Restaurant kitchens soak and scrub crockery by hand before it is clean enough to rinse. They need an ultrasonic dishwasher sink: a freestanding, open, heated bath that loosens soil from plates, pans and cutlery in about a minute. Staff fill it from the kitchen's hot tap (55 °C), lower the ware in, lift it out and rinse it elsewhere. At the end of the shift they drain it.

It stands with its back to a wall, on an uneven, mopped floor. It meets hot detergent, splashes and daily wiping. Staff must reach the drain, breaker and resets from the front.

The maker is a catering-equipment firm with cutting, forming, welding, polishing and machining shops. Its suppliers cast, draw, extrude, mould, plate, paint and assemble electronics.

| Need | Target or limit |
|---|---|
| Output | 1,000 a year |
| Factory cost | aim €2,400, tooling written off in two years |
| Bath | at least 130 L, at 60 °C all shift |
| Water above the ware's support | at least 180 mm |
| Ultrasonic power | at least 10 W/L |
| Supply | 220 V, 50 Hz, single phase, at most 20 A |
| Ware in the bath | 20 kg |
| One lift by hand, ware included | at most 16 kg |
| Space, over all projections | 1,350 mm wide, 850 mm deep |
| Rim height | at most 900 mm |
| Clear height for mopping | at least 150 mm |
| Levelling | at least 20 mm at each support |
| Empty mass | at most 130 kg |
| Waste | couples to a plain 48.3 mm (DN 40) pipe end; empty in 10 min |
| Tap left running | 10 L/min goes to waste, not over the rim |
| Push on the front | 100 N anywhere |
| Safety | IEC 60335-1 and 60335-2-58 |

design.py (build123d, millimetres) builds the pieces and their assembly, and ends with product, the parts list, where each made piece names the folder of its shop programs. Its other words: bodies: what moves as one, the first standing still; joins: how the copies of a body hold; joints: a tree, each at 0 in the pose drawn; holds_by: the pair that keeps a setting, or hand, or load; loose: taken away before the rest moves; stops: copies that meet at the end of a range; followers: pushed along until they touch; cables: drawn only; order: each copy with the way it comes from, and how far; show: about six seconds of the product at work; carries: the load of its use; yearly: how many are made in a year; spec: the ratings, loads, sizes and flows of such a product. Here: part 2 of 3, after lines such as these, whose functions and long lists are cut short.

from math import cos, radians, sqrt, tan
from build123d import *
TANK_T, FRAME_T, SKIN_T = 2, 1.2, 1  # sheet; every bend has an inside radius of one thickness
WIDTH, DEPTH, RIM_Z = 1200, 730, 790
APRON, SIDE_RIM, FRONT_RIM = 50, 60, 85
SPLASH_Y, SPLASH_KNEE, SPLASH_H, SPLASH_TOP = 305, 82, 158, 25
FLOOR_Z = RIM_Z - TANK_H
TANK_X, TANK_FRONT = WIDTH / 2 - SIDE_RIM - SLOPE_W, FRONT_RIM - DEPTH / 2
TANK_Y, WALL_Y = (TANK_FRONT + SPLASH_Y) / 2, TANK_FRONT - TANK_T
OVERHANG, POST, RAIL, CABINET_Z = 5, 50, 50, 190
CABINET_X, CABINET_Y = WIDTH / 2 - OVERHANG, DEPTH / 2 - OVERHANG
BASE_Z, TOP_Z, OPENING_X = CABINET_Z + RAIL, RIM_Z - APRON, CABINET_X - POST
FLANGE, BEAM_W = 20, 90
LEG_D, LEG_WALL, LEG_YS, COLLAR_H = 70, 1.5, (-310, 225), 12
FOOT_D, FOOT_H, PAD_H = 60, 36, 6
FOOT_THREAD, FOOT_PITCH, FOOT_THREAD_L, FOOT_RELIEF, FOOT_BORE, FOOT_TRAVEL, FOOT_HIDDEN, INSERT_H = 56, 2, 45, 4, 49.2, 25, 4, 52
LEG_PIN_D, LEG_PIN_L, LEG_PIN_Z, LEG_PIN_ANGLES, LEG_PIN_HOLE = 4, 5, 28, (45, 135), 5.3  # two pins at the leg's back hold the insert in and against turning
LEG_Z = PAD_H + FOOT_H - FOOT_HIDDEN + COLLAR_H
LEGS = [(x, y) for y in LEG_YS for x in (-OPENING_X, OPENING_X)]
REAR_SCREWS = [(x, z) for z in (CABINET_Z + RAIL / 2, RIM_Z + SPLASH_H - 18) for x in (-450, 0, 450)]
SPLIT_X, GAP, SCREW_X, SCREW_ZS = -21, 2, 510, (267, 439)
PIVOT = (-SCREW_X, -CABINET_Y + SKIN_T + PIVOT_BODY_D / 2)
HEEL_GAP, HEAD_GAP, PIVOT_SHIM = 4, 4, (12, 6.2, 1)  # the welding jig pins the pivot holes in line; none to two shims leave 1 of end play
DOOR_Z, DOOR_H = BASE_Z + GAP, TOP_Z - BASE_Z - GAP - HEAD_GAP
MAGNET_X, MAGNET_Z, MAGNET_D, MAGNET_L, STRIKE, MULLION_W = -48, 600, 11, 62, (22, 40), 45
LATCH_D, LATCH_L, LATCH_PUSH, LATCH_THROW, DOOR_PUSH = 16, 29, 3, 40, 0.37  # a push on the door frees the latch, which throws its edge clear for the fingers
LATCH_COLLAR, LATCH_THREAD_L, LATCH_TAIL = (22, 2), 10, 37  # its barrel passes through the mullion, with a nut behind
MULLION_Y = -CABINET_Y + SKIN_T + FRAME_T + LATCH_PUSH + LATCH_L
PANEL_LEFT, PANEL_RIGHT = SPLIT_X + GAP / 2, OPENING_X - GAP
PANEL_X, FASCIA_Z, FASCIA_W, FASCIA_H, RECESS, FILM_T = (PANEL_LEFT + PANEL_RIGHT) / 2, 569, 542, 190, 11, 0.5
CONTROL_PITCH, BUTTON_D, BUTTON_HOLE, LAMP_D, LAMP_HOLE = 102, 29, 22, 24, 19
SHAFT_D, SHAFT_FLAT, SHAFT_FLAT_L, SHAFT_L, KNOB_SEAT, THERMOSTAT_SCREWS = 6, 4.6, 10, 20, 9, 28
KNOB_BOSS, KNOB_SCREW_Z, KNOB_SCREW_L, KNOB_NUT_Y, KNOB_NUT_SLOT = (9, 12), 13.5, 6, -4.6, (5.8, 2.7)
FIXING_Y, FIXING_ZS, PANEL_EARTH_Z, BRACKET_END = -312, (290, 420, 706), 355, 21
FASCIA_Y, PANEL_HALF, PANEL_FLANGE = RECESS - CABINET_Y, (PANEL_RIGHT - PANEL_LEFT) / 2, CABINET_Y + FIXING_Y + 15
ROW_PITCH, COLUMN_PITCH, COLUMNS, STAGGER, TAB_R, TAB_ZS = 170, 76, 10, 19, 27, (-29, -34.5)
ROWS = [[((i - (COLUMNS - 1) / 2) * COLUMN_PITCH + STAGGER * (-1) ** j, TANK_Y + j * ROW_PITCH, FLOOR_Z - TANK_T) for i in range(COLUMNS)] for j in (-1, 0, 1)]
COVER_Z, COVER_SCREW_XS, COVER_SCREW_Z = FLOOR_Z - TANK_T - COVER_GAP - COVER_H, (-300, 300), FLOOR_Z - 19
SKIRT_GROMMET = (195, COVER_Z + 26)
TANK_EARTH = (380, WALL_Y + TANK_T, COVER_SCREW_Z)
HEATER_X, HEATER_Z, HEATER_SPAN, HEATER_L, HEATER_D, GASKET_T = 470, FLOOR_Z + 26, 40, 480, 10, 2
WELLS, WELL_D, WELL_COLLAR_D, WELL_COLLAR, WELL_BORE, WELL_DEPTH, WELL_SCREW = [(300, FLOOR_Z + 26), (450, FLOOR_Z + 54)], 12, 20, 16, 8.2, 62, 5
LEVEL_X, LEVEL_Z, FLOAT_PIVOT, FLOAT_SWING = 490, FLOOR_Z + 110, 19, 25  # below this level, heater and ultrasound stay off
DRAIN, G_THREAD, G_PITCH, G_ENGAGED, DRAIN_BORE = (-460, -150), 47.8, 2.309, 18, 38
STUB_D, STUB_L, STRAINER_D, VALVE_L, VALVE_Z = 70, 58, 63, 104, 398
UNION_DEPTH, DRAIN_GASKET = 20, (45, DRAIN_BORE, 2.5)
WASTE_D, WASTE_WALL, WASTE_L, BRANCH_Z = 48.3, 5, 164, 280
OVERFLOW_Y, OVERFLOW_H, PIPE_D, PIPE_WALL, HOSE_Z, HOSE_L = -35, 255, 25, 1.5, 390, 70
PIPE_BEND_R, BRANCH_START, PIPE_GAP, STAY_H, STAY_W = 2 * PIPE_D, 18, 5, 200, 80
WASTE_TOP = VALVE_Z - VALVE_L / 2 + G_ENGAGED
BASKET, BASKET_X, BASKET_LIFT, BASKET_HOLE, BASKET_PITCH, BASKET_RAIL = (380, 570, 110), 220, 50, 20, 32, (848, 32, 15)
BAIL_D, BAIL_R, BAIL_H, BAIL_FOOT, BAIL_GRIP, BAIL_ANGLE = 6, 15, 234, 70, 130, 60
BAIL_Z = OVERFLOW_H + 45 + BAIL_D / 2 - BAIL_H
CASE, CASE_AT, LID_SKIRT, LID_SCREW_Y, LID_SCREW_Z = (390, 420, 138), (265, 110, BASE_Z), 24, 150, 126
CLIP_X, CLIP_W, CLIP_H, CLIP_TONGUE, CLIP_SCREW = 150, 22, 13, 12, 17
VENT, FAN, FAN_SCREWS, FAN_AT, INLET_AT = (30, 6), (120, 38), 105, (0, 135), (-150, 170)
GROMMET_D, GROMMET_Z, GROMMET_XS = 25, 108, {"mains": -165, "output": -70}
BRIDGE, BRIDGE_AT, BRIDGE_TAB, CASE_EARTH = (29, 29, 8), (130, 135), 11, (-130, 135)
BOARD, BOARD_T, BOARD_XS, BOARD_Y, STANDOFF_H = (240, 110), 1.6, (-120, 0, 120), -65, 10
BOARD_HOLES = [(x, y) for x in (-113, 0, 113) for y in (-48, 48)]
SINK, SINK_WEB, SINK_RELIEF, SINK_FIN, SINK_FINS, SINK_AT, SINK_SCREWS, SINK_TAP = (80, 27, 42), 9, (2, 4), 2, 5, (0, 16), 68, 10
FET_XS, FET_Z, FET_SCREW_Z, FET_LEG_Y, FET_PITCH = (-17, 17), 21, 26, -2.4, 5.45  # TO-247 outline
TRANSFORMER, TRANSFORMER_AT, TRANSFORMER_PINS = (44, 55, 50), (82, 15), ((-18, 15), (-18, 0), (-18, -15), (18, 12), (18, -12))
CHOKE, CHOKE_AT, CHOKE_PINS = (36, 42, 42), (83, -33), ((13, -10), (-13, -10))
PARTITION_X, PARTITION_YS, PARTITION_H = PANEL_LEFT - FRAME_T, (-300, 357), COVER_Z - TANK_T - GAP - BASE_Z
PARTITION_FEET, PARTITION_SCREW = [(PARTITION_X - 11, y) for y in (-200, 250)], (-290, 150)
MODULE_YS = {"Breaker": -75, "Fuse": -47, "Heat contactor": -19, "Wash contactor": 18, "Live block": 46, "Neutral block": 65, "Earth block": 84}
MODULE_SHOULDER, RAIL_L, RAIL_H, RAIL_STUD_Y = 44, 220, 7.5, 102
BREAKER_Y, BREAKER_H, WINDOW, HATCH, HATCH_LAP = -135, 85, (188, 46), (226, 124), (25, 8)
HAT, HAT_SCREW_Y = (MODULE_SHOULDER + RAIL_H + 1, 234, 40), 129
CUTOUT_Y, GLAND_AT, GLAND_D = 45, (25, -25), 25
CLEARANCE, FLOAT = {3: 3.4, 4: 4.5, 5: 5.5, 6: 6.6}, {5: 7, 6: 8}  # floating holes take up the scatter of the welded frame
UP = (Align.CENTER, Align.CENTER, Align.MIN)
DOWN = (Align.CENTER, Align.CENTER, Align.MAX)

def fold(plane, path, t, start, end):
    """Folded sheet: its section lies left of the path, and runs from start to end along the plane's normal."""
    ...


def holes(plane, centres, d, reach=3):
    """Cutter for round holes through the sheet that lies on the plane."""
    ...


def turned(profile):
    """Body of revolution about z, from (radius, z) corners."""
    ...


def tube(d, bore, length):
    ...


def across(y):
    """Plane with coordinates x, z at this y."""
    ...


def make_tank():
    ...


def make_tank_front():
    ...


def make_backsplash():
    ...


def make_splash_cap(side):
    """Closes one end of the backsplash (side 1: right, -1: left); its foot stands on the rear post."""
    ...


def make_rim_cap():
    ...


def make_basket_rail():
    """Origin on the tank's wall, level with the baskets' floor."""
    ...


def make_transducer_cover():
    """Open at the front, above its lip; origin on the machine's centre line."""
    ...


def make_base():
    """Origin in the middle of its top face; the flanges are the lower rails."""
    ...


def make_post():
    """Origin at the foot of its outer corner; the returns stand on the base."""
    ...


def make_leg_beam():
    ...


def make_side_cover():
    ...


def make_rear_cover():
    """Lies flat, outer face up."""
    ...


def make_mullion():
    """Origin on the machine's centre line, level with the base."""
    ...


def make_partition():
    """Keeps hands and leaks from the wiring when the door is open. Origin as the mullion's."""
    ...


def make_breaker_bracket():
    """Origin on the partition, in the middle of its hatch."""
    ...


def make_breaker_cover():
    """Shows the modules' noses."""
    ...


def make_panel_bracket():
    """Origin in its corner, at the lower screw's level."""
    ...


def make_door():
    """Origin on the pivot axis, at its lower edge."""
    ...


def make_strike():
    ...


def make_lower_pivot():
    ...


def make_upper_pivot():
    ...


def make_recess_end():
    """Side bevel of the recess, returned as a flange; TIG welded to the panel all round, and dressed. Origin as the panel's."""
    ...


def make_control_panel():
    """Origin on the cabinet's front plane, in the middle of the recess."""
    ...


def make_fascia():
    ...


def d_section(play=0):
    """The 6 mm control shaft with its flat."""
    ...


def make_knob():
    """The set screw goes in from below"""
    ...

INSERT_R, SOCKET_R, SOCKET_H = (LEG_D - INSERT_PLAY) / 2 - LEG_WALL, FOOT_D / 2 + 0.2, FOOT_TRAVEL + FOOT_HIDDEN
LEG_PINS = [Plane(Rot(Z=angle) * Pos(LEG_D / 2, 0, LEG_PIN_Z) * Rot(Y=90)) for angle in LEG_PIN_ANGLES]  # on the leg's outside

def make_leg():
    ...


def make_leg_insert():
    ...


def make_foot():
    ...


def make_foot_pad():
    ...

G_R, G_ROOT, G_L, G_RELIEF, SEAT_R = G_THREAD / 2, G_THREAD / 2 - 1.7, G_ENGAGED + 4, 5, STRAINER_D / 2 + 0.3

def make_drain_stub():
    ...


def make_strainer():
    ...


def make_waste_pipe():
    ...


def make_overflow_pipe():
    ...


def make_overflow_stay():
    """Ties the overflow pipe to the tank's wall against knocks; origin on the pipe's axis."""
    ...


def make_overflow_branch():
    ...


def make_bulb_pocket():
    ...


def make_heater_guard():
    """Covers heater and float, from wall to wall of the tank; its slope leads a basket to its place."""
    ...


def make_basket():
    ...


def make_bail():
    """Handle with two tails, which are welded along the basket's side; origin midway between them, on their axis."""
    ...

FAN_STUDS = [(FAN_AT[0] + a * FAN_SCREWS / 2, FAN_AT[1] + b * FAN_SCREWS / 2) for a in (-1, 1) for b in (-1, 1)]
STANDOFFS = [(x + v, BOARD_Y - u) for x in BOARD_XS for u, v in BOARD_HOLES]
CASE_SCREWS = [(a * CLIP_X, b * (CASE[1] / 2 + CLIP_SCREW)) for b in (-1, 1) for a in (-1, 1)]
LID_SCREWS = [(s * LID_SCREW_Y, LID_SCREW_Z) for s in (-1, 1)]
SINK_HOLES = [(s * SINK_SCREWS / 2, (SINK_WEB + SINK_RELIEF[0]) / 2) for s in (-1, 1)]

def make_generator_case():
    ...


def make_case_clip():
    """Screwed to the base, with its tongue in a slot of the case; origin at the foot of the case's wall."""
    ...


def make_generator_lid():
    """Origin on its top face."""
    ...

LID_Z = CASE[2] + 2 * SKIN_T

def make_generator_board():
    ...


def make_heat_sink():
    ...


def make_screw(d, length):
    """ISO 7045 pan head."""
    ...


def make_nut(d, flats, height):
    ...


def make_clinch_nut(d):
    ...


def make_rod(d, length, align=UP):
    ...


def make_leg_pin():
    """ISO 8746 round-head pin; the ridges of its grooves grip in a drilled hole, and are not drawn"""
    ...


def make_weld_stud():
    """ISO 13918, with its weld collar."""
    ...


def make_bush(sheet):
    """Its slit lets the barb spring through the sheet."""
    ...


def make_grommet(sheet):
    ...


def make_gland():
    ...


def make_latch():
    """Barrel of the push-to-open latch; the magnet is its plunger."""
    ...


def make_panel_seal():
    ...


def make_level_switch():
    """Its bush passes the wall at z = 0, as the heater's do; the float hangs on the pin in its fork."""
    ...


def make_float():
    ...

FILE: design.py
def make_transducer():
    """Horn, two ceramic rings with their electrodes, steel cap and preload bolt; it hangs from z = 0."""
    with BuildPart() as unit:
        add(turned([(7, 0), (24, 0), (24, -4), (19, -20), (19, -24), (18, -24), (18, -35), (19, -35), (19, -47), (8, -47), (8, -52), (0, -52), (0, -13), (5, -13), (5, -2), (7, -2)]))
        for side, z in zip((-1, 1), TAB_ZS):
            with Locations((0, side * (TAB_R - 3), z)):
                Box(7, 14, 0.5)
    return unit.part


def make_heater():
    """U element along -z; its two bushes pass the wall at z = 0."""
    r = HEATER_SPAN / 2
    with BuildPart() as heater:
        with BuildLine(Plane.XZ):
            Line((-r, 0), (-r, r - HEATER_L))
            ThreePointArc((-r, r - HEATER_L), (0, -HEATER_L), (r, r - HEATER_L))
            Line((r, r - HEATER_L), (r, 0))
        with BuildSketch(Plane((-r, 0, 0))):
            Circle(HEATER_D / 2)
        sweep()
        with Locations((-r, 0), (r, 0)):
            add(turned([(0, -5), (13, -5), (13, 0), (8, 0), (8, 18), (5, 18), (5, 24), (2, 24), (2, 32), (0, 32)]))
    return heater.part


def make_valve_body():
    """Its two swivel union nuts are drawn in one with it"""
    with BuildPart() as body:
        Cylinder(34, 56)
        add(Pos(Z=-VALVE_L / 2) * make_nut(DRAIN_BORE, 55, VALVE_L))
        with Locations(Rot(90, 0, 0)):
            Cylinder(13, 52, align=UP)
            Cylinder(6.05, 52, align=UP, mode=Mode.SUBTRACT)
        Sphere(30.05, mode=Mode.SUBTRACT)
        Hole(DRAIN_BORE / 2)
        with Locations((0, 0, VALVE_L / 2), Pos(Z=-VALVE_L / 2) * Rot(180, 0, 0)):
            Cylinder(G_R, UNION_DEPTH, align=DOWN, mode=Mode.SUBTRACT)
    return body.part


def make_valve_lever():
    """Ball, stem and lever, shut."""
    with BuildPart() as lever:
        Sphere(30)
        with Locations(Rot(90, 0, 0)):
            Cylinder(6, 62, align=UP)
        Cylinder(DRAIN_BORE / 2, 70, rotation=(0, 90, 0), mode=Mode.SUBTRACT)
        with BuildSketch(across(-56)):
            with Locations((67, 0)):
                SlotOverall(158, 24)
        extrude(amount=4)
    return lever.part


def make_hose_clip():
    r = PIPE_D / 2 + 4
    with BuildPart() as clip:
        add(tube(2 * r + 0.4, 2 * r - 1, 9))
        with Locations((r + 4.2, 0, 4.5)):
            Cylinder(4.2, 18, rotation=(90, 0, 0))
    return clip.part


def panel_unit(profile):
    """Body of a button or lamp, with two terminals behind it."""
    with BuildPart() as unit:
        add(turned(profile))
        with Locations((-5, 0, profile[0][1]), (5, 0, profile[0][1])):
            Box(0.8, 4.8, 8, align=DOWN)
    return unit.part


def make_button():
    r = BUTTON_HOLE / 2
    return panel_unit([(0, -36), (r, -36), (r, 0), (BUTTON_D / 2, 0), (BUTTON_D / 2, 7), (BUTTON_D / 2 - 2, 9), (9.1, 9), (9.1, 1), (0, 1)])


def make_lamp():
    r = LAMP_HOLE / 2
    return panel_unit([(0, -36), (r, -36), (r, 0), (LAMP_D / 2, 0), (LAMP_D / 2, 6), (LAMP_D / 2 - 3, 9), (0, 10)])


def make_thermostat():
    with BuildPart() as body:
        Box(44, 36, 34, align=DOWN)
        add(holes(Plane.XY, [(s * THERMOSTAT_SCREWS / 2, 0) for s in (-1, 1)], 4, 7), mode=Mode.SUBTRACT)
        Hole(SHAFT_D / 2 + 0.05, 10)
        with Locations((-10, 0, -34), (10, 0, -34)):
            Box(0.8, 6.3, 9, align=DOWN)
    return body.part


def make_thermostat_shaft():
    with BuildPart() as shaft:
        add(Pos(Z=-10) * make_rod(SHAFT_D, 10 + SHAFT_L - SHAFT_FLAT_L))  # round where it passes the panel and the seal
        extrude(Pos(Z=SHAFT_L - SHAFT_FLAT_L) * d_section(), amount=SHAFT_FLAT_L)
    return shaft.part


def make_shaft_seal():
    """V-ring, drawn as fitted: it grips the shaft and turns with it, and its lip lies on the fascia, round the hole."""
    r = SHAFT_D / 2
    return turned([(r, 0.6), (r + 0.9, 0.6), (r + 1.8, 0), (r + 2.5, 0), (r + 2.5, 0.3), (r + 1, 1.1), (r + 2, 1.8), (r + 2, 3), (r, 3)])


def make_cutout():
    with BuildPart() as body:
        Box(36, 44, 30, align=DOWN)
        Cylinder(5, 10, align=UP)
        Cylinder(2.5, 15, align=UP)  # reset button
        with Locations((0, -10, -30), (0, 10, -30)):
            Box(6.3, 0.8, 9, align=DOWN)
    return body.part


def make_fan():
    size, depth = FAN
    with BuildPart() as fan:
        with BuildSketch():
            RectangleRounded(size, size, 5)
            Circle(size / 2 - 2, mode=Mode.SUBTRACT)
            with GridLocations(FAN_SCREWS, FAN_SCREWS, 2, 2):
                Circle(2.15, mode=Mode.SUBTRACT)
            Circle(26)
        extrude(amount=depth)
        with PolarLocations(0, 2, 45, 180):
            Box(size, 6, 3, align=UP)
    return fan.part


def make_din_rail():
    """EN 60715 top-hat rail, 35 x 7.5."""
    with BuildPart() as rail:
        add(fold(Plane.XZ, [(-17.5, 6.5), (-13.5, 6.5), (-13.5, 0), (13.5, 0), (13.5, 6.5), (17.5, 6.5)], 1, -RAIL_L / 2, RAIL_L / 2))
        add(holes(Plane.XY, [(0, s * RAIL_STUD_Y) for s in (-1, 1)], CLEARANCE[4]), mode=Mode.SUBTRACT)
    return rail.part


def make_module(width):
    """DIN 43880 housing; z = 0 lies on the rail, and two catches reach under its lips."""
    with BuildPart() as module:
        with BuildSketch(Plane.XZ):
            Polygon((0, 0), (17.55, 0), (17.55, -1), (16.7, -1), (16.7, -2), (17.6, -4), (42, -4), (42, MODULE_SHOULDER), (22.5, MODULE_SHOULDER), (22.5, 62), (0, 62), align=None)
            mirror(about=Plane.YZ)
        extrude(amount=width / 2, both=True)
    return module.part


def make_rectifier():
    with BuildPart() as bridge:
        Box(*BRIDGE, align=UP)
        Hole(CLEARANCE[5] / 2)
        with Locations((0, 0, BRIDGE[2])):
            with GridLocations(2 * BRIDGE_TAB, 2 * BRIDGE_TAB, 2, 2):
                Box(6.3, 0.8, 12, align=UP)
    return bridge.part


def make_mosfet():
    """Its back lies on y = 0, and the board's top on z = 0."""
    with BuildPart() as mosfet:
        with Locations((0, -2.5, FET_Z)):
            Box(15.6, 5, 21)
        add(holes(Plane.XZ, [(0, FET_SCREW_Z)], 3.4, 6), mode=Mode.SUBTRACT)
        with Locations([(i * FET_PITCH, FET_LEG_Y, -3) for i in (-1, 0, 1)]):
            Box(1.2, 0.6, FET_Z - 7, align=UP)
    return mosfet.part


def make_wound_core(size, pins):
    """Winding, ferrite core round it, and the bobbin's foot with its pins."""
    length, width, height = size
    with BuildPart() as unit:
        Box(length, width - 14, 6, align=UP)
        Box(21, width, height, align=UP)
        with BuildSketch(Plane.XY.offset(9)):
            RectangleRounded(length - 4, width - 17, 8)
        extrude(amount=height - 18)
        with Locations(pins):
            Cylinder(0.7, 3, align=DOWN)
    return unit.part


# Places

FRONT, REAR, LEFT, RIGHT, UNDER = Rot(90, 0, 0), Rot(-90, 0, 0), Rot(0, -90, 0), Rot(0, 90, 0), Rot(180, 0, 0)  # where a piece's z points
AT_TANK, AT_CASE, AT_DOOR, AT_PANEL = Pos(Z=FLOOR_Z), Pos(*CASE_AT), Pos(*PIVOT, DOOR_Z), Pos(PANEL_X, -CABINET_Y, FASCIA_Z)
AT_BOARDS = [AT_CASE * Pos(x, BOARD_Y, STANDOFF_H) * Rot(Z=-90) for x in BOARD_XS]
AT_BRIDGE = AT_CASE * Pos(*BRIDGE_AT, SKIN_T)
AT_SINKS = [board * Pos(*SINK_AT, BOARD_T) for board in AT_BOARDS]
AT_BASKETS = [Pos(s * BASKET_X, TANK_Y, FLOOR_Z) for s in (-1, 1)]

AT_COVER_SCREWS = [Pos(x, SPLASH_Y + TANK_T + SKIN_T, COVER_SCREW_Z) * REAR for x in COVER_SCREW_XS]
AT_SKIRT_GROMMET, AT_GLAND = Pos(SKIRT_GROMMET[0], TANK_FRONT, SKIRT_GROMMET[1]) * FRONT, Pos(*GLAND_AT, BASE_Z - FRAME_T) * UNDER
AT_WELLS = [Pos(x, WALL_Y, z) * FRONT for x, z in WELLS]
AT_HEATER, AT_LEVEL = [Pos(x, TANK_FRONT + 0.8 * GASKET_T, z) * FRONT for x, z in ((HEATER_X, HEATER_Z), (LEVEL_X, LEVEL_Z))]
AT_LATCH = Pos(MAGNET_X, MULLION_Y, MAGNET_Z) * FRONT
AT_CUTOUT = Pos(PARTITION_X, CUTOUT_Y, BASE_Z + BREAKER_H) * LEFT * Rot(Z=90)
AT_WINDOW = Pos(PARTITION_X, BREAKER_Y, BASE_Z + BREAKER_H)
AT_RAIL = AT_WINDOW * Pos(X=HAT[0]) * LEFT
AT_MODULE = {name: AT_RAIL * Pos(0, y, RAIL_H) for name, y in MODULE_YS.items()}
AT_VALVE = Pos(*DRAIN, VALVE_Z) * Rot(Z=-90)  # its lever swings clear of the transducer cover
AT_HEAT_BUTTON, AT_HEAT_LAMP, AT_KNOB, AT_WASH_LAMP, AT_WASH_BUTTON = [Pos(PANEL_X + i * CONTROL_PITCH, FASCIA_Y - FILM_T, FASCIA_Z) * FRONT for i in range(-2, 3)]
BEHIND = Pos(Z=-FILM_T - SKIN_T)

AT_EARTHS = [AT_CASE * Pos(*CASE_EARTH), Pos(PANEL_LEFT, FIXING_Y, PANEL_EARTH_Z) * RIGHT, Pos(*TANK_EARTH) * FRONT]
EARTH_SHEETS = (SKIN_T, SKIN_T, TANK_T)

if __name__ == "__main__":
    post, leg, insert, foot, pad, rim_cap, beam, side_cover = make_post(), make_leg(), make_leg_insert(), make_foot(), make_foot_pad(), make_rim_cap(), make_leg_beam(), make_side_cover()
    basket, bail, pocket, board, sink, mosfet = make_basket(), make_bail(), make_bulb_pocket(), make_generator_board(), make_heat_sink(), make_mosfet()
    transformer, choke, clip, basket_rail = make_wound_core(TRANSFORMER, TRANSFORMER_PINS), make_wound_core(CHOKE, CHOKE_PINS), make_case_clip(), make_basket_rail()
    transducer, weld_stud, button, cap, lamp = make_transducer(), make_weld_stud(), make_button(), make_rod(18, 5), make_lamp()
    m3, m3_long, m4, m5, m6 = make_screw(3, 8), make_screw(3, 10), make_screw(4, 6), make_screw(5, 8), make_screw(6, 10)
    clinch4, clinch5, clinch6, grommet, lock_washer = make_clinch_nut(4), make_clinch_nut(5), make_clinch_nut(6), make_grommet(SKIN_T), tube(10, 5.3, 0.6)
    assembly = Compound(children=[
        AT_TANK * make_tank(),  # Tank-1
        AT_TANK * make_tank_front(),  # Tank front-1
        AT_TANK * make_backsplash(),  # Backsplash-1
        AT_TANK * make_splash_cap(-1),  # Left splash cap-1
        AT_TANK * make_splash_cap(1),  # Right splash cap-1
        *[Pos(x, TANK_FRONT - FRONT_RIM / 2, RIM_Z - APRON / 2) * way * rim_cap for x, way in ((-WIDTH / 2, RIGHT), (WIDTH / 2, LEFT))],  # Rim cap
        *[Pos(0, y, FLOOR_Z + BASKET_LIFT) * Rot(Z=turn) * basket_rail for y, turn in ((TANK_FRONT, 0), (SPLASH_Y, 180))],  # Basket rail
        Pos(Z=BASE_Z) * make_base(),  # Base-1
        *[Pos(a * CABINET_X, b * CABINET_Y, CABINET_Z) * Rot(Z=90 * i) * post for i, (a, b) in enumerate(((-1, -1), (1, -1), (1, 1), (-1, 1)))],  # Post
        *[Pos(s * OPENING_X, 0, CABINET_Z) * beam for s in (-1, 1)],  # Leg beam
        *[Pos(s * CABINET_X, 0, (BASE_Z + TOP_Z) / 2) * Rot(Z=90 * s) * side_cover for s in (-1, 1)],  # Side cover
        Pos(Z=BASE_Z) * make_mullion(),  # Mullion-1
        Pos(Z=BASE_Z) * make_partition(),  # Partition-1
        *[Pos(x, y, BASE_Z + SKIN_T) * clinch5 for x, y in PARTITION_FEET],  # Partition nut
        *[Pos(x, y, BASE_Z - FRAME_T) * UNDER * m5 for x, y in PARTITION_FEET],  # Partition screw
        Pos(PANEL_LEFT, PARTITION_SCREW[0], BASE_Z + PARTITION_SCREW[1]) * RIGHT * clinch5,  # Mullion nut-1
        Pos(PARTITION_X - SKIN_T, PARTITION_SCREW[0], BASE_Z + PARTITION_SCREW[1]) * LEFT * m5,  # Partition front screw-1
        AT_WINDOW * make_breaker_bracket(),  # Breaker bracket-1
        *[AT_WINDOW * Pos(SKIN_T, s * HAT_SCREW_Y) * RIGHT * clinch5 for s in (-1, 1)],  # Breaker nut
        AT_WINDOW * Pos(X=-SKIN_T) * LEFT * Rot(Z=90) * make_breaker_cover(),  # Breaker cover-1
        *[AT_WINDOW * Pos(-2 * SKIN_T, s * HAT_SCREW_Y) * LEFT * m5 for s in (-1, 1)],  # Breaker screw
        Pos(OPENING_X, SKIN_T - CABINET_Y, SCREW_ZS[0]) * make_panel_bracket(),  # Panel bracket-1
        *[Pos(x, y, LEG_Z) * leg for x, y in LEGS],  # Leg
        *[Pos(x, y, LEG_Z - COLLAR_H) * insert for x, y in LEGS],  # Leg insert
        *[Pos(x, y, LEG_Z) * at.location * make_leg_pin() for x, y in LEGS for at in LEG_PINS],  # Leg pin
        *[Pos(x, y, PAD_H) * foot for x, y in LEGS],  # Foot
        *[Pos(x, y) * pad for x, y in LEGS],  # Foot pad
        Pos(Y=CABINET_Y) * REAR * Rot(Z=180) * make_rear_cover(),  # Rear cover-1
        *[Pos(x, CABINET_Y - (TANK_T if z > RIM_Z else FRAME_T), z) * FRONT * clinch5 for x, z in REAR_SCREWS],  # Rear nut
        *[Pos(x, CABINET_Y + SKIN_T, z) * REAR * m5 for x, z in REAR_SCREWS],  # Rear screw

        AT_DOOR * make_door(),  # Door-1
        AT_DOOR * Pos(Z=SKIN_T) * make_lower_pivot(),  # Lower pivot-1
        AT_DOOR * Pos(Z=DOOR_H - SKIN_T) * make_upper_pivot(),  # Upper pivot-1
        AT_DOOR * Pos(Z=DOOR_H) * tube(*PIVOT_SHIM),  # Pivot shim-1
        Pos(*PIVOT, BASE_Z) * make_bush(FRAME_T),  # Lower bush-1
        Pos(*PIVOT, TOP_Z) * UNDER * make_bush(TANK_T),  # Upper bush-1
        Pos(-SCREW_X, -CABINET_Y, SCREW_ZS[0]) * FRONT * m6,  # Pivot screw-1
        AT_LATCH * Pos(Z=LATCH_L + LATCH_PUSH) * make_strike(),  # Strike-1
        AT_LATCH * make_latch(),  # Latch-1
        AT_LATCH * Pos(Z=LATCH_L + LATCH_PUSH) * make_rod(MAGNET_D, MAGNET_L, DOWN),  # Magnet-1
        Pos(MAGNET_X, MULLION_Y + FRAME_T, MAGNET_Z) * REAR * make_nut(LATCH_D, 19, 3),  # Magnet nut-1

        AT_PANEL * make_control_panel(),  # Control panel-1
        *[AT_PANEL * Rot(Y=turn) * make_recess_end() for turn in (180, 0)],  # Recess end
        Pos(PANEL_RIGHT, FLANGE / 2 + 1 - CABINET_Y, TOP_Z - GAP) * make_panel_seal(),  # Panel seal-1
        AT_KNOB * Pos(Z=-FILM_T) * make_fascia(),  # Fascia-1
        AT_HEAT_BUTTON * button,  # Heat button-1
        AT_HEAT_BUTTON * Pos(Z=4) * cap,  # Heat button cap-1
        AT_WASH_BUTTON * button,  # Wash button-1
        AT_WASH_BUTTON * Pos(Z=4) * cap,  # Wash button cap-1
        *[at * BEHIND * UNDER * make_nut(BUTTON_HOLE, 25, 3) for at in (AT_HEAT_BUTTON, AT_WASH_BUTTON)],  # Button nut
        AT_HEAT_LAMP * lamp,  # Heat lamp-1
        AT_WASH_LAMP * lamp,  # Wash lamp-1
        *[at * BEHIND * UNDER * make_nut(LAMP_HOLE, 24, 3) for at in (AT_HEAT_LAMP, AT_WASH_LAMP)],  # Lamp nut
        AT_KNOB * BEHIND * make_thermostat(),  # Thermostat-1
        AT_KNOB * BEHIND * make_thermostat_shaft(),  # Thermostat shaft-1
        *[AT_KNOB * Pos(X=s * THERMOSTAT_SCREWS / 2) * m4 for s in (-1, 1)],  # Thermostat screw
        AT_KNOB * make_shaft_seal(),  # Shaft seal-1
        AT_KNOB * Pos(Z=1) * make_knob(),  # Knob-1
        AT_KNOB * Pos(0, KNOB_NUT_Y + 1.15, 1 + KNOB_SCREW_Z) * FRONT * Rot(Z=90) * make_nut(3, 5.5, 2.4),  # Knob nut-1
        AT_KNOB * Pos(0, SHAFT_D / 2 - SHAFT_FLAT - KNOB_SCREW_L, 1 + KNOB_SCREW_Z) * FRONT * make_rod(3, KNOB_SCREW_L, DOWN),  # Knob screw-1
        *[Pos(SCREW_X, -CABINET_Y, z) * FRONT * m6 for z in SCREW_ZS],  # Panel screw
        *[Pos(SCREW_X, SKIN_T + FRAME_T - CABINET_Y, z) * REAR * clinch6 for z in SCREW_ZS],  # Bracket nut
        *[Pos(PANEL_LEFT - FRAME_T, FIXING_Y, z) * LEFT * m5 for z in FIXING_ZS],  # Mullion screw
        *[Pos(PANEL_LEFT + SKIN_T, FIXING_Y, z) * RIGHT * clinch5 for z in FIXING_ZS],  # Panel nut

        *[Pos(*at) * weld_stud for row in ROWS for at in row],  # Weld stud
        *[Pos(*at) * transducer for row in ROWS for at in row],  # Transducer
        Pos(Z=COVER_Z) * make_transducer_cover(),  # Transducer cover-1
        *[Pos(x, SPLASH_Y, COVER_SCREW_Z) * FRONT * clinch5 for x in COVER_SCREW_XS],  # Cover nut
        *[at * lock_washer for at in AT_COVER_SCREWS],  # Cover washer
        *[at * Pos(Z=0.6) * m5 for at in AT_COVER_SCREWS],  # Cover screw
        AT_SKIRT_GROMMET * make_grommet(TANK_T),  # Skirt grommet-1

        AT_HEATER * make_heater(),  # Heater-1
        *[AT_HEATER * Pos(X=s * HEATER_SPAN / 2) * tube(26, 16, GASKET_T) for s in (-1, 1)],  # Heater gasket
        *[Pos(HEATER_X + s * HEATER_SPAN / 2, WALL_Y, HEATER_Z) * FRONT * tube(26, 17, 1.2) for s in (-1, 1)],  # Heater washer
        *[Pos(HEATER_X + s * HEATER_SPAN / 2, WALL_Y - 1.2, HEATER_Z) * FRONT * make_nut(16, 24, 8) for s in (-1, 1)],  # Heater nut
        AT_LEVEL * make_level_switch(),  # Level switch-1
        AT_LEVEL * Pos(Z=-FLOAT_PIVOT) * Rot(X=-FLOAT_SWING) * make_float(),  # Float-1
        AT_LEVEL * tube(26, 16, GASKET_T),  # Level gasket-1
        Pos(LEVEL_X, WALL_Y, LEVEL_Z) * FRONT * make_nut(16, 24, 8),  # Level nut-1
        Pos(HEATER_X, TANK_Y, FLOOR_Z) * make_heater_guard(),  # Heater guard-1
        *[at * pocket for at in AT_WELLS],  # Bulb pocket
        *[at * Pos(Z=WELL_COLLAR - WELL_DEPTH + 1) * make_rod(8, WELL_DEPTH) for at in AT_WELLS],  # Bulb
        *[at * Pos(WELL_COLLAR_D / 2, 0, WELL_COLLAR - WELL_SCREW) * RIGHT * make_rod(4, 6, DOWN) for at in AT_WELLS],  # Bulb screw
        AT_CUTOUT * make_cutout(),  # Cut-out-1
        AT_CUTOUT * Pos(Z=SKIN_T) * make_nut(10, 16, 5),  # Cut-out nut-1

        Pos(*DRAIN, FLOOR_Z) * make_drain_stub(),  # Drain stub-1
        Pos(*DRAIN, FLOOR_Z - 2) * make_strainer(),  # Strainer-1
        AT_VALVE * make_valve_body(),  # Drain valve-1
        AT_VALVE * make_valve_lever(),  # Valve lever-1
        *[AT_VALVE * way * Pos(Z=VALVE_L / 2 - UNION_DEPTH) * tube(*DRAIN_GASKET) for way in (Rot(), UNDER)],  # Drain gasket
        Pos(*DRAIN, WASTE_TOP) * make_waste_pipe(),  # Waste pipe-1
        Pos(DRAIN[0], DRAIN[1] + BRANCH_START, BRANCH_Z) * make_overflow_branch(),  # Overflow branch-1
        Pos(DRAIN[0], OVERFLOW_Y, HOSE_Z + PIPE_GAP) * make_overflow_pipe(),  # Overflow pipe-1
        Pos(DRAIN[0], OVERFLOW_Y, FLOOR_Z + STAY_H) * make_overflow_stay(),  # Overflow stay-1
        Pos(DRAIN[0], OVERFLOW_Y, HOSE_Z - HOSE_L / 2) * tube(PIPE_D + 8, PIPE_D - 0.6, HOSE_L),  # Hose-1
        *[Pos(DRAIN[0], OVERFLOW_Y, HOSE_Z + s * 22 - 4.5) * make_hose_clip() for s in (-1, 1)],  # Hose clip
        *[at * Pos(Z=BASKET_LIFT) * basket for at in AT_BASKETS],  # Basket
        *[at * Pos(s * (BASKET[0] + BAIL_D) / 2, 0, BAIL_Z) * bail for at in AT_BASKETS for s in (-1, 1)],  # Bail

        AT_CASE * make_generator_case(),  # Generator case-1
        AT_CASE * Pos(Z=LID_Z) * make_generator_lid(),  # Generator lid-1
        *[AT_CASE * Pos(x, y) * Rot(Z=180 * (y > 0)) * Pos(Y=CLIP_SCREW) * clip for x, y in CASE_SCREWS],  # Case clip
        *[AT_CASE * Pos(x, y, -FRAME_T) * UNDER * clinch5 for x, y in CASE_SCREWS],  # Case nut
        *[AT_CASE * Pos(x, y, FRAME_T) * m5 for x, y in CASE_SCREWS],  # Case screw
        *[AT_CASE * Pos(s * (CASE[0] / 2 - SKIN_T), y, z) * Rot(0, -90 * s, 0) * clinch4 for s in (-1, 1) for y, z in LID_SCREWS],  # Lid nut
        *[AT_CASE * Pos(s * (CASE[0] / 2 + SKIN_T), y, z) * Rot(0, 90 * s, 0) * m4 for s in (-1, 1) for y, z in LID_SCREWS],  # Lid screw
        *[AT_CASE * Pos(x, y) * tube(4.2, 3, STANDOFF_H) for x, y in STANDOFFS],  # Standoff
        *[at * board for at in AT_BOARDS],  # Generator board
        *[at * Pos(x, y, BOARD_T) * m3 for at in AT_BOARDS for x, y in BOARD_HOLES],  # Board screw
        *[at * sink for at in AT_SINKS],  # Heat sink

        *[at * Pos(x, y, -BOARD_T) * UNDER * m3 for at in AT_SINKS for x, y in SINK_HOLES],  # Sink screw
        *[at * Pos(X=x) * mosfet for at in AT_SINKS for x in FET_XS],  # MOSFET
        *[at * Pos(x, -5, FET_SCREW_Z) * FRONT * m3_long for at in AT_SINKS for x in FET_XS],  # MOSFET screw
        *[at * Pos(*TRANSFORMER_AT, BOARD_T) * transformer for at in AT_BOARDS],  # Transformer
        *[at * Pos(*CHOKE_AT, BOARD_T) * Rot(Z=90) * choke for at in AT_BOARDS],  # Choke
        AT_BRIDGE * make_rectifier(),  # Rectifier-1
        AT_BRIDGE * Pos(Z=-SKIN_T) * make_rod(5, 16),  # Rectifier stud-1
        AT_BRIDGE * Pos(Z=BRIDGE[2]) * make_nut(5, 8, 4.7),  # Rectifier nut-1

        AT_CASE * Pos(*FAN_AT, SKIN_T) * make_fan(),  # Fan-1
        *[AT_CASE * Pos(*at) * make_rod(4, 45) for at in FAN_STUDS],  # Fan stud
        *[AT_CASE * Pos(*at, SKIN_T + FAN[1]) * make_nut(4, 7, 5) for at in FAN_STUDS],  # Fan nut
        *[AT_CASE * Pos(x, -CASE[1] / 2, GROMMET_Z) * REAR * grommet for x in GROMMET_XS.values()],  # Grommet

        AT_RAIL * make_din_rail(),  # DIN rail-1
        *[AT_RAIL * Pos(0, s * RAIL_STUD_Y, -SKIN_T) * make_rod(4, 8) for s in (-1, 1)],  # Rail stud
        *[AT_RAIL * Pos(0, s * RAIL_STUD_Y, 1) * make_nut(4, 7, 3.2) for s in (-1, 1)],  # Rail nut
        AT_MODULE["Breaker"] * make_module(36),  # Breaker-1
        AT_MODULE["Fuse"] * make_module(18),  # Fuse-1
        *[AT_MODULE[name] * make_module(36) for name in ("Heat contactor", "Wash contactor")],  # Contactor
        *[AT_MODULE[name] * make_module(18) for name in ("Live block", "Neutral block")],  # Terminal block
        AT_MODULE["Earth block"] * make_module(18),  # Earth block-1
        AT_GLAND * make_gland(),  # Gland-1
        Pos(*GLAND_AT, BASE_Z) * make_nut(GLAND_D, 30, 5),  # Gland nut-1
        *[at * make_rod(5, 16) for at in AT_EARTHS],  # Earth stud
        *[at * Pos(Z=t) * tube(10, 5.3, 1) for at, t in zip(AT_EARTHS, EARTH_SHEETS)],  # Earth lug
        *[at * Pos(Z=t + 1) * lock_washer for at, t in zip(AT_EARTHS, EARTH_SHEETS)],  # Earth washer
        *[at * Pos(Z=t + 1.6) * make_nut(5, 8, 4.7) for at, t in zip(AT_EARTHS, EARTH_SHEETS)],  # Earth nut
    ])


def copies(name, last, first=1):
    return [f"{name}-{i}" for i in range(first, last + 1)]


def made(name, material="stainless steel 304", finish="stainless steel", **more):
    return {name: {"folder": name.lower().replace(" ", "_"), "material": material, "finish": finish, **more}}


def thread(male, d, pitch, z0, z1, x=0, y=0):
    return {"male": male, "d": d, "pitch": pitch, "from": [x, y, z0], "to": [x, y, z1]}


def unit(name, material, finish, grams, *threads):
    return {"bought": name, "material": material, "finish": finish, "grams": grams, "threads": list(threads)}


def put(names, *path):
    """An assembly step; the path leads from the place outward."""
    return {"put": [names] if isinstance(names, str) else names, **({"path": list(path)} if path else {})}


def group(name, *steps):
    return {"group": name, "steps": list(steps)}


def earthing(studs, way):
    return [put([f"Earth {part}-{i}" for i in studs], way) for part in ("lug", "washer", "nut")]


def point(at, *local):
    return tuple((at * Pos(*local)).position)


STEEL, BLACK = "stainless steel", "black plastic"
BUTTON, THERMOSTAT, VALVE = "latching push button 22 mm 250 V 10 A", f"capillary thermostat 30 to 85 C 250 V 16 A, round {SHAFT_D} mm shaft with a flat on its last {SHAFT_FLAT_L} mm", "ball valve G1 1/2 stainless with two swivel union nuts"
LATCH, LEVEL = f"long-stroke push-to-open magnetic latch with M16x1 barrel, throw {LATCH_THROW}, pull 10 N", "side-mount float switch M16x1.5 stainless 250 V 1 A 70 VA"
BUTTON_THREAD, LAMP_THREAD = thread(True, BUTTON_HOLE, 1, 0, -20), thread(True, LAMP_HOLE, 1, 0, -20)
PIECES = {}
for name in ("Tank", "Tank front", "Backsplash", "Left splash cap", "Right splash cap", "Rim cap", "Base", "Post", "Leg beam", "Side cover", "Rear cover", "Mullion", "Panel bracket",
             "Leg", "Door", "Lower pivot", "Upper pivot", "Control panel", "Recess end", "Transducer cover", "Heater guard", "Bulb pocket", "Drain stub", "Strainer", "Waste pipe",
             "Overflow branch", "Overflow pipe", "Overflow stay", "Partition", "Breaker bracket", "Breaker cover", "Case clip", "Basket rail", "Basket", "Bail"):
    PIECES |= made(name)
PIECES |= (made("Foot", threads=[thread(True, FOOT_THREAD, FOOT_PITCH, FOOT_H + FOOT_RELIEF, FOOT_H + FOOT_THREAD_L)])
           | made("Leg insert", "acetal (POM)", "#c9cbce plastic", threads=[thread(False, FOOT_THREAD, FOOT_PITCH, SOCKET_H, INSERT_H)])
           | made("Foot pad", "rubber EPDM", "black rubber") | made("Strike", "stainless steel 430") | made("Fascia", "PC", "#232b6e plastic")
           | made("Knob", "PC-ABS V0", "#2e2c33 plastic") | made("Generator board", "FR4", "green plastic") | made("Heat sink", "aluminium 6063-T6", "aluminium")
           | made("Generator case", "galvanised steel DX51D", "zinc steel") | made("Generator lid", "galvanised steel DX51D", "zinc steel"))
for standard, names in {
        "ISO7045 M3x8": ("Board screw", "Sink screw"), "ISO7045 M3x10": ("MOSFET screw",), "ISO7045 M4x6": ("Thermostat screw", "Lid screw"), "STUD M4x45": ("Fan stud",),
        "ISO7045 M5x8": ("Rear screw", "Mullion screw", "Cover screw", "Case screw", "Partition screw", "Partition front screw", "Breaker screw"),
        "ISO7045 M6x10": ("Pivot screw", "Panel screw"), "ISO4026 M3x6": ("Knob screw",), "ISO4026 M4x6": ("Bulb screw",), "CLINCH M4": ("Lid nut",),
        "CLINCH M5": ("Rear nut", "Panel nut", "Cover nut", "Case nut", "Partition nut", "Mullion nut", "Breaker nut"), "CLINCH M6": ("Bracket nut",),
        "STANDOFF M3x10": ("Standoff",), "STUD M4x8": ("Rail stud",), "STUD M5x16": ("Earth stud", "Rectifier stud"), "ISO4032 M3": ("Knob nut",),
        "ISO4032 M4": ("Rail nut",), "ISO10511 M4": ("Fan nut",), "ISO4032 M5": ("Earth nut", "Rectifier nut"),
        "ISO4035 M16x1.5": ("Heater nut", "Level nut"), "ISO4035 M10x0.75": ("Cut-out nut",)}.items():
    grade = 304 if standard.startswith("ISO") else 420  # what clinches itself into 304 sheet is hardened
    PIECES |= {name: {"bought": standard, "material": f"stainless steel {grade}", "finish": STEEL} for name in names}
PIECES |= {  # a unit of several materials is listed by that of its body; terminals, thermal paste and the MOSFETs' pads are not drawn
    "Leg pin": unit(f"grooved pin with round head ISO 8746 {LEG_PIN_D} x {LEG_PIN_L} stainless", "stainless steel 303", STEEL, 1),
    "Weld stud": unit("weld stud M10x1 x 12 stainless", "stainless steel 304", STEEL, 7, thread(True, 10, 1, -1.5, -12)),
    "Transducer": unit("piezo ultrasonic transducer 40 kHz 60 W", "aluminium 6061-T6", "aluminium", 380, thread(False, 10, 1, -2, -13)),
    "Heater": unit("tubular immersion heater 220 V 2000 W", "stainless steel 304", STEEL, 600, *[thread(True, 16, 1.5, 1, 18, s * HEATER_SPAN / 2) for s in (-1, 1)]),
    **{name: unit("flat silicone gasket 26 x 16 x 2", "silicone", "white rubber", 1) for name in ("Heater gasket", "Level gasket")},
    "Level switch": unit(LEVEL, "stainless steel 304", STEEL, 45, thread(True, 16, 1.5, 1, 18)),
    "Float": unit(LEVEL, "stainless steel 304", STEEL, 10),
    "Thermostat": unit(THERMOSTAT, "galvanised steel DX51D", "zinc steel", 70, *[thread(False, 4, 0.7, 0, -7, s * THERMOSTAT_SCREWS / 2) for s in (-1, 1)]),
    "Thermostat shaft": unit(THERMOSTAT, "brass C360", "brass", 6),
    "Shaft seal": unit(f"V-ring seal for a {SHAFT_D} mm shaft, EPDM", "rubber EPDM", "black rubber", 0.1),
    "Cut-out": unit("capillary thermal cut-out 95 C, manual reset, 250 V 16 A", "bakelite", BLACK, 60, thread(True, 10, 0.75, 0, 10)),
    "Bulb": unit("capillary sensing phial 8 x 62, sold with its switch", "copper", "copper", 12),
    "Heat button": unit(BUTTON + " red", "stainless steel 304", "chrome", 40, BUTTON_THREAD),
    "Heat button cap": unit(BUTTON + " red", "PC", "#d8929f plastic", 2),
    "Wash button": unit(BUTTON + " green", "stainless steel 304", "chrome", 40, BUTTON_THREAD),
    "Wash button cap": unit(BUTTON + " green", "PC", "#5f9484 plastic", 2),
    "Button nut": unit("panel nut M22x1", "brass C360", "chrome", 4, thread(False, BUTTON_HOLE, 1, 0, 3)),
    "Heat lamp": unit("LED pilot lamp 19 mm 220 V 0.5 W red", "PC", "#e8305a plastic", 14, LAMP_THREAD),
    "Wash lamp": unit("LED pilot lamp 19 mm 220 V 0.5 W green", "PC", "#08a674 plastic", 14, LAMP_THREAD),
    "Lamp nut": unit("panel nut M19x1", "brass C360", "chrome", 3, thread(False, LAMP_HOLE, 1, 0, 3)),
    "Drain valve": unit(VALVE, "stainless steel 304", STEEL, 900, *[thread(False, G_THREAD, G_PITCH, s * VALVE_L / 2, s * (VALVE_L / 2 - UNION_DEPTH)) for s in (-1, 1)]),
    "Valve lever": unit(VALVE, "stainless steel 304", "blue paint", 400),
    "Drain gasket": unit("flat EPDM gasket 45 x 38 x 2.5", "rubber EPDM", "black rubber", 1),
    "Hose": unit("EPDM hose 25 x 33 x 70", "rubber EPDM", "black rubber", 30),
    "Hose clip": unit("worm-drive hose clip 25-40 stainless", "stainless steel 304", STEEL, 18),
    **{name: unit(f"slit snap-in polymer bush, bore 6, for an 8 mm hole in {t} mm sheet", "acetal (POM)", "white plastic", 1) for name, t in (("Lower bush", FRAME_T), ("Upper bush", TANK_T))},
    "Pivot shim": unit("polyamide shim washer 12 x 6.2 x 1", "PA6", "white plastic", 0.1),
    "Latch": unit(LATCH, "acetal (POM)", "grey plastic", 14, thread(True, LATCH_D, 1, 0, -LATCH_THREAD_L)),
    "Magnet": unit(LATCH, "mild steel S235", "zinc steel", 14),
    "Magnet nut": unit("panel nut M16x1", "brass C360", "chrome", 3, thread(False, LATCH_D, 1, 0, 3)),
    **{name: unit(f"rubber grommet for a 25 mm hole in {t} mm sheet", "rubber EPDM", "black rubber", 3) for name, t in (("Grommet", SKIN_T), ("Skirt grommet", TANK_T))},
    "Gland": unit("cable gland M25x1.5", "PA6", BLACK, 20, thread(True, GLAND_D, 1.5, 0, -10)),
    "Gland nut": unit("gland lock nut M25x1.5", "PA6", BLACK, 3, thread(False, GLAND_D, 1.5, 0, 5)),
    "Earth lug": unit("crimp ring terminal M5", "copper", "tin", 0.5),
    **{name: unit("toothed lock washer M5", "stainless steel 304", STEEL, 0.3) for name in ("Earth washer", "Cover washer")},
    "Heater washer": unit("toothed lock washer M16", "stainless steel 304", STEEL, 2),
    "Fan": unit("axial fan 120 x 120 x 38 220 V 20 W", "aluminium A380", "black paint", 500),
    "Panel seal": unit("self-adhesive closed-cell foam strip 15 x 3", "foam", "black rubber", 2),
    "DIN rail": unit(f"DIN rail 35 x 7.5 x {RAIL_L}", "galvanised steel DX51D", "zinc steel", 72),
    "Fuse": unit("fuse holder with 2 A fuse and rail clip", "PA6 V0", "white plastic", 60),
    "Earth block": unit("protective earth terminal block with rail clip", "PA6 V0", "green plastic", 45),
    "Breaker": unit("RCBO circuit breaker 2-pole 25 A 30 mA type A with rail clip", "PA6 V0", "white plastic", 200),
    "Contactor": unit("modular contactor 3-pole 25 A, coil 220 V, with rail clip", "PA6 V0", "light grey plastic", 190),
    "Terminal block": unit("distribution terminal block 41 A with rail clip", "PA6 V0", "grey plastic", 45),
    "Rectifier": unit("moulded bridge rectifier 35 A 1000 V, 29 x 29, loss 13 W", "bakelite", BLACK, 20),
    "Transformer": unit("ferrite transformer EE55, centre-tapped 28 + 28 to 25 turns, 40 kHz 600 W, loss 8 W", "bakelite", "yellow plastic", 330),
    "Choke": unit("gapped ferrite choke EE42, 36 turns of litz, 220 uH, 10 A peak, loss 3 W", "bakelite", "yellow plastic", 170),
    "MOSFET": unit("MOSFET 900 V 11 A TO-247 with insulating pad, loss 4 W", "bakelite", BLACK, 6),
}

CASE_STUDS = [*copies("Standoff", 18), *copies("Fan stud", 4), "Earth stud-1", "Rectifier stud-1"]
MODULES = ["Breaker-1", "Fuse-1", *copies("Contactor", 2), *copies("Terminal block", 2), "Earth block-1"]
JOINS = [[b, a, "weld"] for a, others in {  # TIG; side covers, brackets and strike are spot welded, studs by short-cycle arc
    "Tank-1": ["Tank front-1", "Backsplash-1", "Drain stub-1", "Overflow pipe-1", "Overflow stay-1", *copies("Weld stud", 30)], "Overflow pipe-1": ["Overflow stay-1"],
    "Tank front-1": [*copies("Rim cap", 2), *copies("Bulb pocket", 2), "Post-1", "Post-2", "Mullion-1", "Basket rail-1"],
    "Backsplash-1": ["Left splash cap-1", "Right splash cap-1", "Basket rail-2"], "Partition-1": ["Breaker bracket-1"], "Control panel-1": copies("Recess end", 2),
    "Base-1": [*copies("Post", 4), *copies("Leg beam", 2), "Mullion-1"],
    "Post-1": ["Side cover-1"], "Post-2": ["Side cover-2", "Panel bracket-1"],
    "Post-3": ["Side cover-2", "Right splash cap-1"], "Post-4": ["Side cover-1", "Left splash cap-1"],
    "Leg beam-1": ["Leg-1", "Leg-3"], "Leg beam-2": ["Leg-2", "Leg-4"], "Door-1": ["Upper pivot-1", "Strike-1"], "Waste pipe-1": ["Overflow branch-1"],
    "Basket-1": ["Bail-1", "Bail-2"], "Basket-2": ["Bail-3", "Bail-4"]}.items() for b in others]
JOINS += [[a, b, "press"] for a, others in {  # self-clinching: the sheet flows into a groove of their shank, which is not drawn
    "Base-1": [*copies("Rear nut", 3), *copies("Case nut", 4)], "Backsplash-1": [*copies("Rear nut", 6, 4), *copies("Cover nut", 2)], "Tank front-1": ["Earth stud-3"],
    "Mullion-1": ["Mullion nut-1"], "Panel bracket-1": copies("Bracket nut", 2), "Control panel-1": [*copies("Panel nut", 3), "Earth stud-2"],
    "Partition-1": copies("Partition nut", 2), "Breaker bracket-1": [*copies("Breaker nut", 2), *copies("Rail stud", 2)],
    "Generator case-1": [*copies("Lid nut", 4), *CASE_STUDS]}.items() for b in others]
JOINS += [["Lower bush-1", "Base-1", "snap"], ["Upper bush-1", "Tank front-1", "snap"]]
JOINS += [[pin, f"{name}-{i // 2 + 1}", "press"] for i, pin in enumerate(copies("Leg pin", 8)) for name in ("Leg", "Leg insert")]
JOINS += [[f"Foot pad-{i}", f"Foot-{i}", "press"] for i in range(1, 5)] + [["Shaft seal-1", "Thermostat shaft-1", "press"]]
JOINS += [[name, "Tank-1", "glue"] for name in copies("Transducer", 30)] + [["Fascia-1", "Control panel-1", "glue"]] + [["Panel seal-1", name, "glue"] for name in ("Control panel-1", "Recess end-2")]
JOINS += [[name, f"Generator board-{i // 2 + 1}", "solder"] for i, name in enumerate(copies("MOSFET", 6))]
JOINS += [[f"{name}-{i}", f"Generator board-{i}", how] for name in ("Transformer", "Choke") for i in (1, 2, 3) for how in ("solder", "glue")]
JOINS += [[name, "DIN rail-1", "clamp"] for name in MODULES]
JOINS += [[name, "Hose-1", "clamp"] for name in copies("Hose clip", 2)] + [[name, "Hose-1", "press"] for name in ("Overflow pipe-1", "Overflow branch-1")]
JOINS += [["Strainer-1", "Drain stub-1", "rests"], ["Heater guard-1", "Tank-1", "rests"]]

TO_FRONT, TO_REAR, TO_LEFT, TO_RIGHT, TO_TOP, TO_FLOOR = [0, -900, 0], [0, 900, 0], [-700, 0, 0], [700, 0, 0], [0, 0, 600], [0, 0, -600]
ORDER = [
    group("splash", put("Backsplash-1"), put(copies("Rear nut", 6, 4), [0, -3, 0], [0, 0, -40], TO_REAR), put([*copies("Cover nut", 2), "Basket rail-2"], TO_FRONT)),
    group("front", put("Tank front-1"), put(["Earth stud-3", "Basket rail-1"], TO_REAR)),
    group("tank", put("Tank-1"), put("@front", TO_FRONT), put("@splash", TO_REAR),
          put(["Left splash cap-1", "Rim cap-1"], TO_LEFT), put(["Right splash cap-1", "Rim cap-2"], TO_RIGHT),
          put(["Drain stub-1", "Overflow pipe-1", *copies("Weld stud", 30)], TO_FLOOR), put("Overflow stay-1", TO_TOP), put(copies("Bulb pocket", 2), TO_FRONT),
          # The tank is tested for leaks and passivated; while it lies upside down, each transducer is wetted with epoxy, screwed onto its stud and wired
          put(copies("Transducer", 30), TO_FLOOR)),
    group("bracket", put("Panel bracket-1"), put(copies("Bracket nut", 2), TO_REAR)),
    group("mullion", put("Mullion-1"), put("Mullion nut-1", TO_RIGHT)),
    put("Base-1"), put(copies("Rear nut", 3), [0, -10, 0], TO_FLOOR), put(copies("Case nut", 4), TO_FLOOR), put(copies("Leg beam", 2), TO_FLOOR), put(copies("Leg", 4), TO_FLOOR),
    put(copies("Post", 4), TO_TOP), put(copies("Side cover", 2), TO_TOP), put("@bracket", TO_FRONT), put("@tank", TO_TOP), put("@mullion", TO_FRONT),
    # The seams that join tank and cabinet are passivated with paste
    put(copies("Leg insert", 4), TO_FLOOR), *[put(copies("Leg pin", 8)[i::2], list(at.z_dir * 30)) for i, at in enumerate(LEG_PINS)],
    put(copies("Foot", 4), TO_FLOOR), put(copies("Foot pad", 4), TO_FLOOR),
    put("Skirt grommet-1", TO_FRONT), put("Gland-1", TO_FLOOR), put("Gland nut-1", [0, 0, 15], TO_FRONT),
    group("heater", put("Heater-1"), put(copies("Heater gasket", 2), TO_FRONT)),
    put("@heater", [0, 90, 0], TO_TOP), put(copies("Heater washer", 2), TO_FRONT), put(copies("Heater nut", 2), TO_FRONT),
    group("level", put(["Level switch-1", "Float-1"]), put("Level gasket-1", TO_FRONT)), put("@level", [0, 40, 0], TO_TOP), put("Level nut-1", TO_FRONT),
    *earthing([3], TO_FRONT),
    # Valve and waste pipe go in straight, at their angle; the union nuts draw them onto the gaskets
    group("valve", put(["Drain valve-1", "Valve lever-1"]), put("Drain gasket-1", TO_TOP), put("Drain gasket-2", TO_FLOOR)), put("@valve", [0, 0, -30], TO_FRONT),
    group("hose", put("Hose-1"), put("Hose clip-1", TO_FLOOR), put("Hose clip-2", TO_TOP)), put("@hose", TO_FLOOR),
    group("waste", put("Waste pipe-1"), put("Overflow branch-1", TO_REAR)), put("@waste", TO_FLOOR),
    # The boards come varnished; the joints of MOSFETs, transformer and choke are brushed over once they are soldered
    *[group(f"board {i}", put(f"Generator board-{i}"), put(f"Heat sink-{i}", TO_TOP), put(copies("Sink screw", 2 * i, 2 * i - 1), TO_FLOOR),
            put(copies("MOSFET", 2 * i, 2 * i - 1), TO_TOP), put(copies("MOSFET screw", 2 * i, 2 * i - 1), [-12, 0, 0], TO_TOP), put([f"Transformer-{i}", f"Choke-{i}"], TO_TOP)) for i in (1, 2, 3)],
    group("rail", put("DIN rail-1"), *[put(name, TO_REAR) for name in MODULES]),
    group("breaker", put("Breaker bracket-1"), put([*copies("Breaker nut", 2), *copies("Rail stud", 2)], TO_RIGHT)),
    group("partition", put("Partition-1"), put(copies("Partition nut", 2), [0, 0, 10], TO_LEFT), put("@breaker", TO_RIGHT),
          put("@rail", TO_LEFT), put(copies("Rail nut", 2), TO_LEFT), put("Cut-out-1", TO_RIGHT), put("Cut-out nut-1", TO_LEFT)),
    put("@partition", TO_REAR), put(copies("Partition screw", 2), TO_FLOOR), put("Partition front screw-1", [-80, 0, 0], TO_FRONT),
    group("generator", put("Generator case-1"), put(CASE_STUDS, TO_FLOOR), put("Rectifier-1", TO_TOP), put("Rectifier nut-1", TO_TOP),
          put(copies("Lid nut", 2), [10, 0, 0], TO_TOP), put(copies("Lid nut", 4, 3), [-10, 0, 0], TO_TOP), put(copies("Grommet", 2), TO_FRONT),
          *earthing([1], TO_TOP), put("Fan-1", TO_TOP), put(copies("Fan nut", 4), TO_TOP),
          *[put(f"@board {i}", TO_TOP) for i in (1, 2, 3)], put(copies("Board screw", 18), TO_TOP),
          put("Generator lid-1", TO_TOP), put(copies("Lid screw", 2), TO_LEFT), put(copies("Lid screw", 4, 3), TO_RIGHT)),
    put(copies("Case clip", 4, 3), TO_REAR), put(copies("Case screw", 4, 3), [0, 0, 20], TO_REAR), put("@generator", TO_FRONT),
    put(copies("Case clip", 2), TO_FRONT), put(copies("Case screw", 2), [0, 0, 20], TO_FRONT),
    put("Transducer cover-1", TO_REAR), put(copies("Cover washer", 2), TO_REAR), put(copies("Cover screw", 2), TO_REAR),
    put(["Latch-1", "Magnet-1"], TO_FRONT), put("Magnet nut-1", [0, LATCH_TAIL, 0], [-80, 0, 0], TO_FRONT),
    group("knob", put("Knob-1"), put("Knob nut-1", TO_REAR)),
    group("panel", put("Control panel-1"), put(copies("Panel nut", 3), [10, 0, 0], TO_REAR), put("Earth stud-2", TO_LEFT), put(copies("Recess end", 2), TO_REAR),
          *earthing([2], TO_RIGHT), put("Panel seal-1", TO_RIGHT), put("Fascia-1", TO_FRONT),
          put(["Heat button-1", "Heat button cap-1"], TO_FRONT), put(["Wash button-1", "Wash button cap-1"], TO_FRONT), put(["Heat lamp-1", "Wash lamp-1"], TO_FRONT),
          put([*copies("Button nut", 2), *copies("Lamp nut", 2)], TO_REAR), put(["Thermostat-1", "Thermostat shaft-1"], TO_REAR),
          put(copies("Thermostat screw", 2), TO_FRONT), put("Shaft seal-1", TO_FRONT), put("@knob", TO_FRONT), put("Knob screw-1", TO_FLOOR)),
    # The bulbs come on their switches' capillaries; they go in, and the float wire is plugged, while the panel stands out on its loops
    put(copies("Bulb", 2), TO_FRONT), put(copies("Bulb screw", 2), [15, 0, 0], TO_FRONT),
    put("@panel", TO_FRONT), put(copies("Panel screw", 2), TO_FRONT), put(copies("Mullion screw", 3), [-80, 0, 0], TO_FRONT),
    # The cord and the tails of generator, tank and panel are connected last, through the hatch
    put("Breaker cover-1", [-80, 0, 0], TO_FRONT), put(copies("Breaker screw", 2), [-80, 0, 0], TO_FRONT),
    put("Lower bush-1", [0, 0, 10], TO_FRONT), put("Upper bush-1", [0, 0, -10], TO_FRONT),

    group("door", put("Door-1"), put("Upper pivot-1", [0, 0, -20], TO_REAR), put("Strike-1", TO_REAR), put("Pivot shim-1", TO_TOP)),
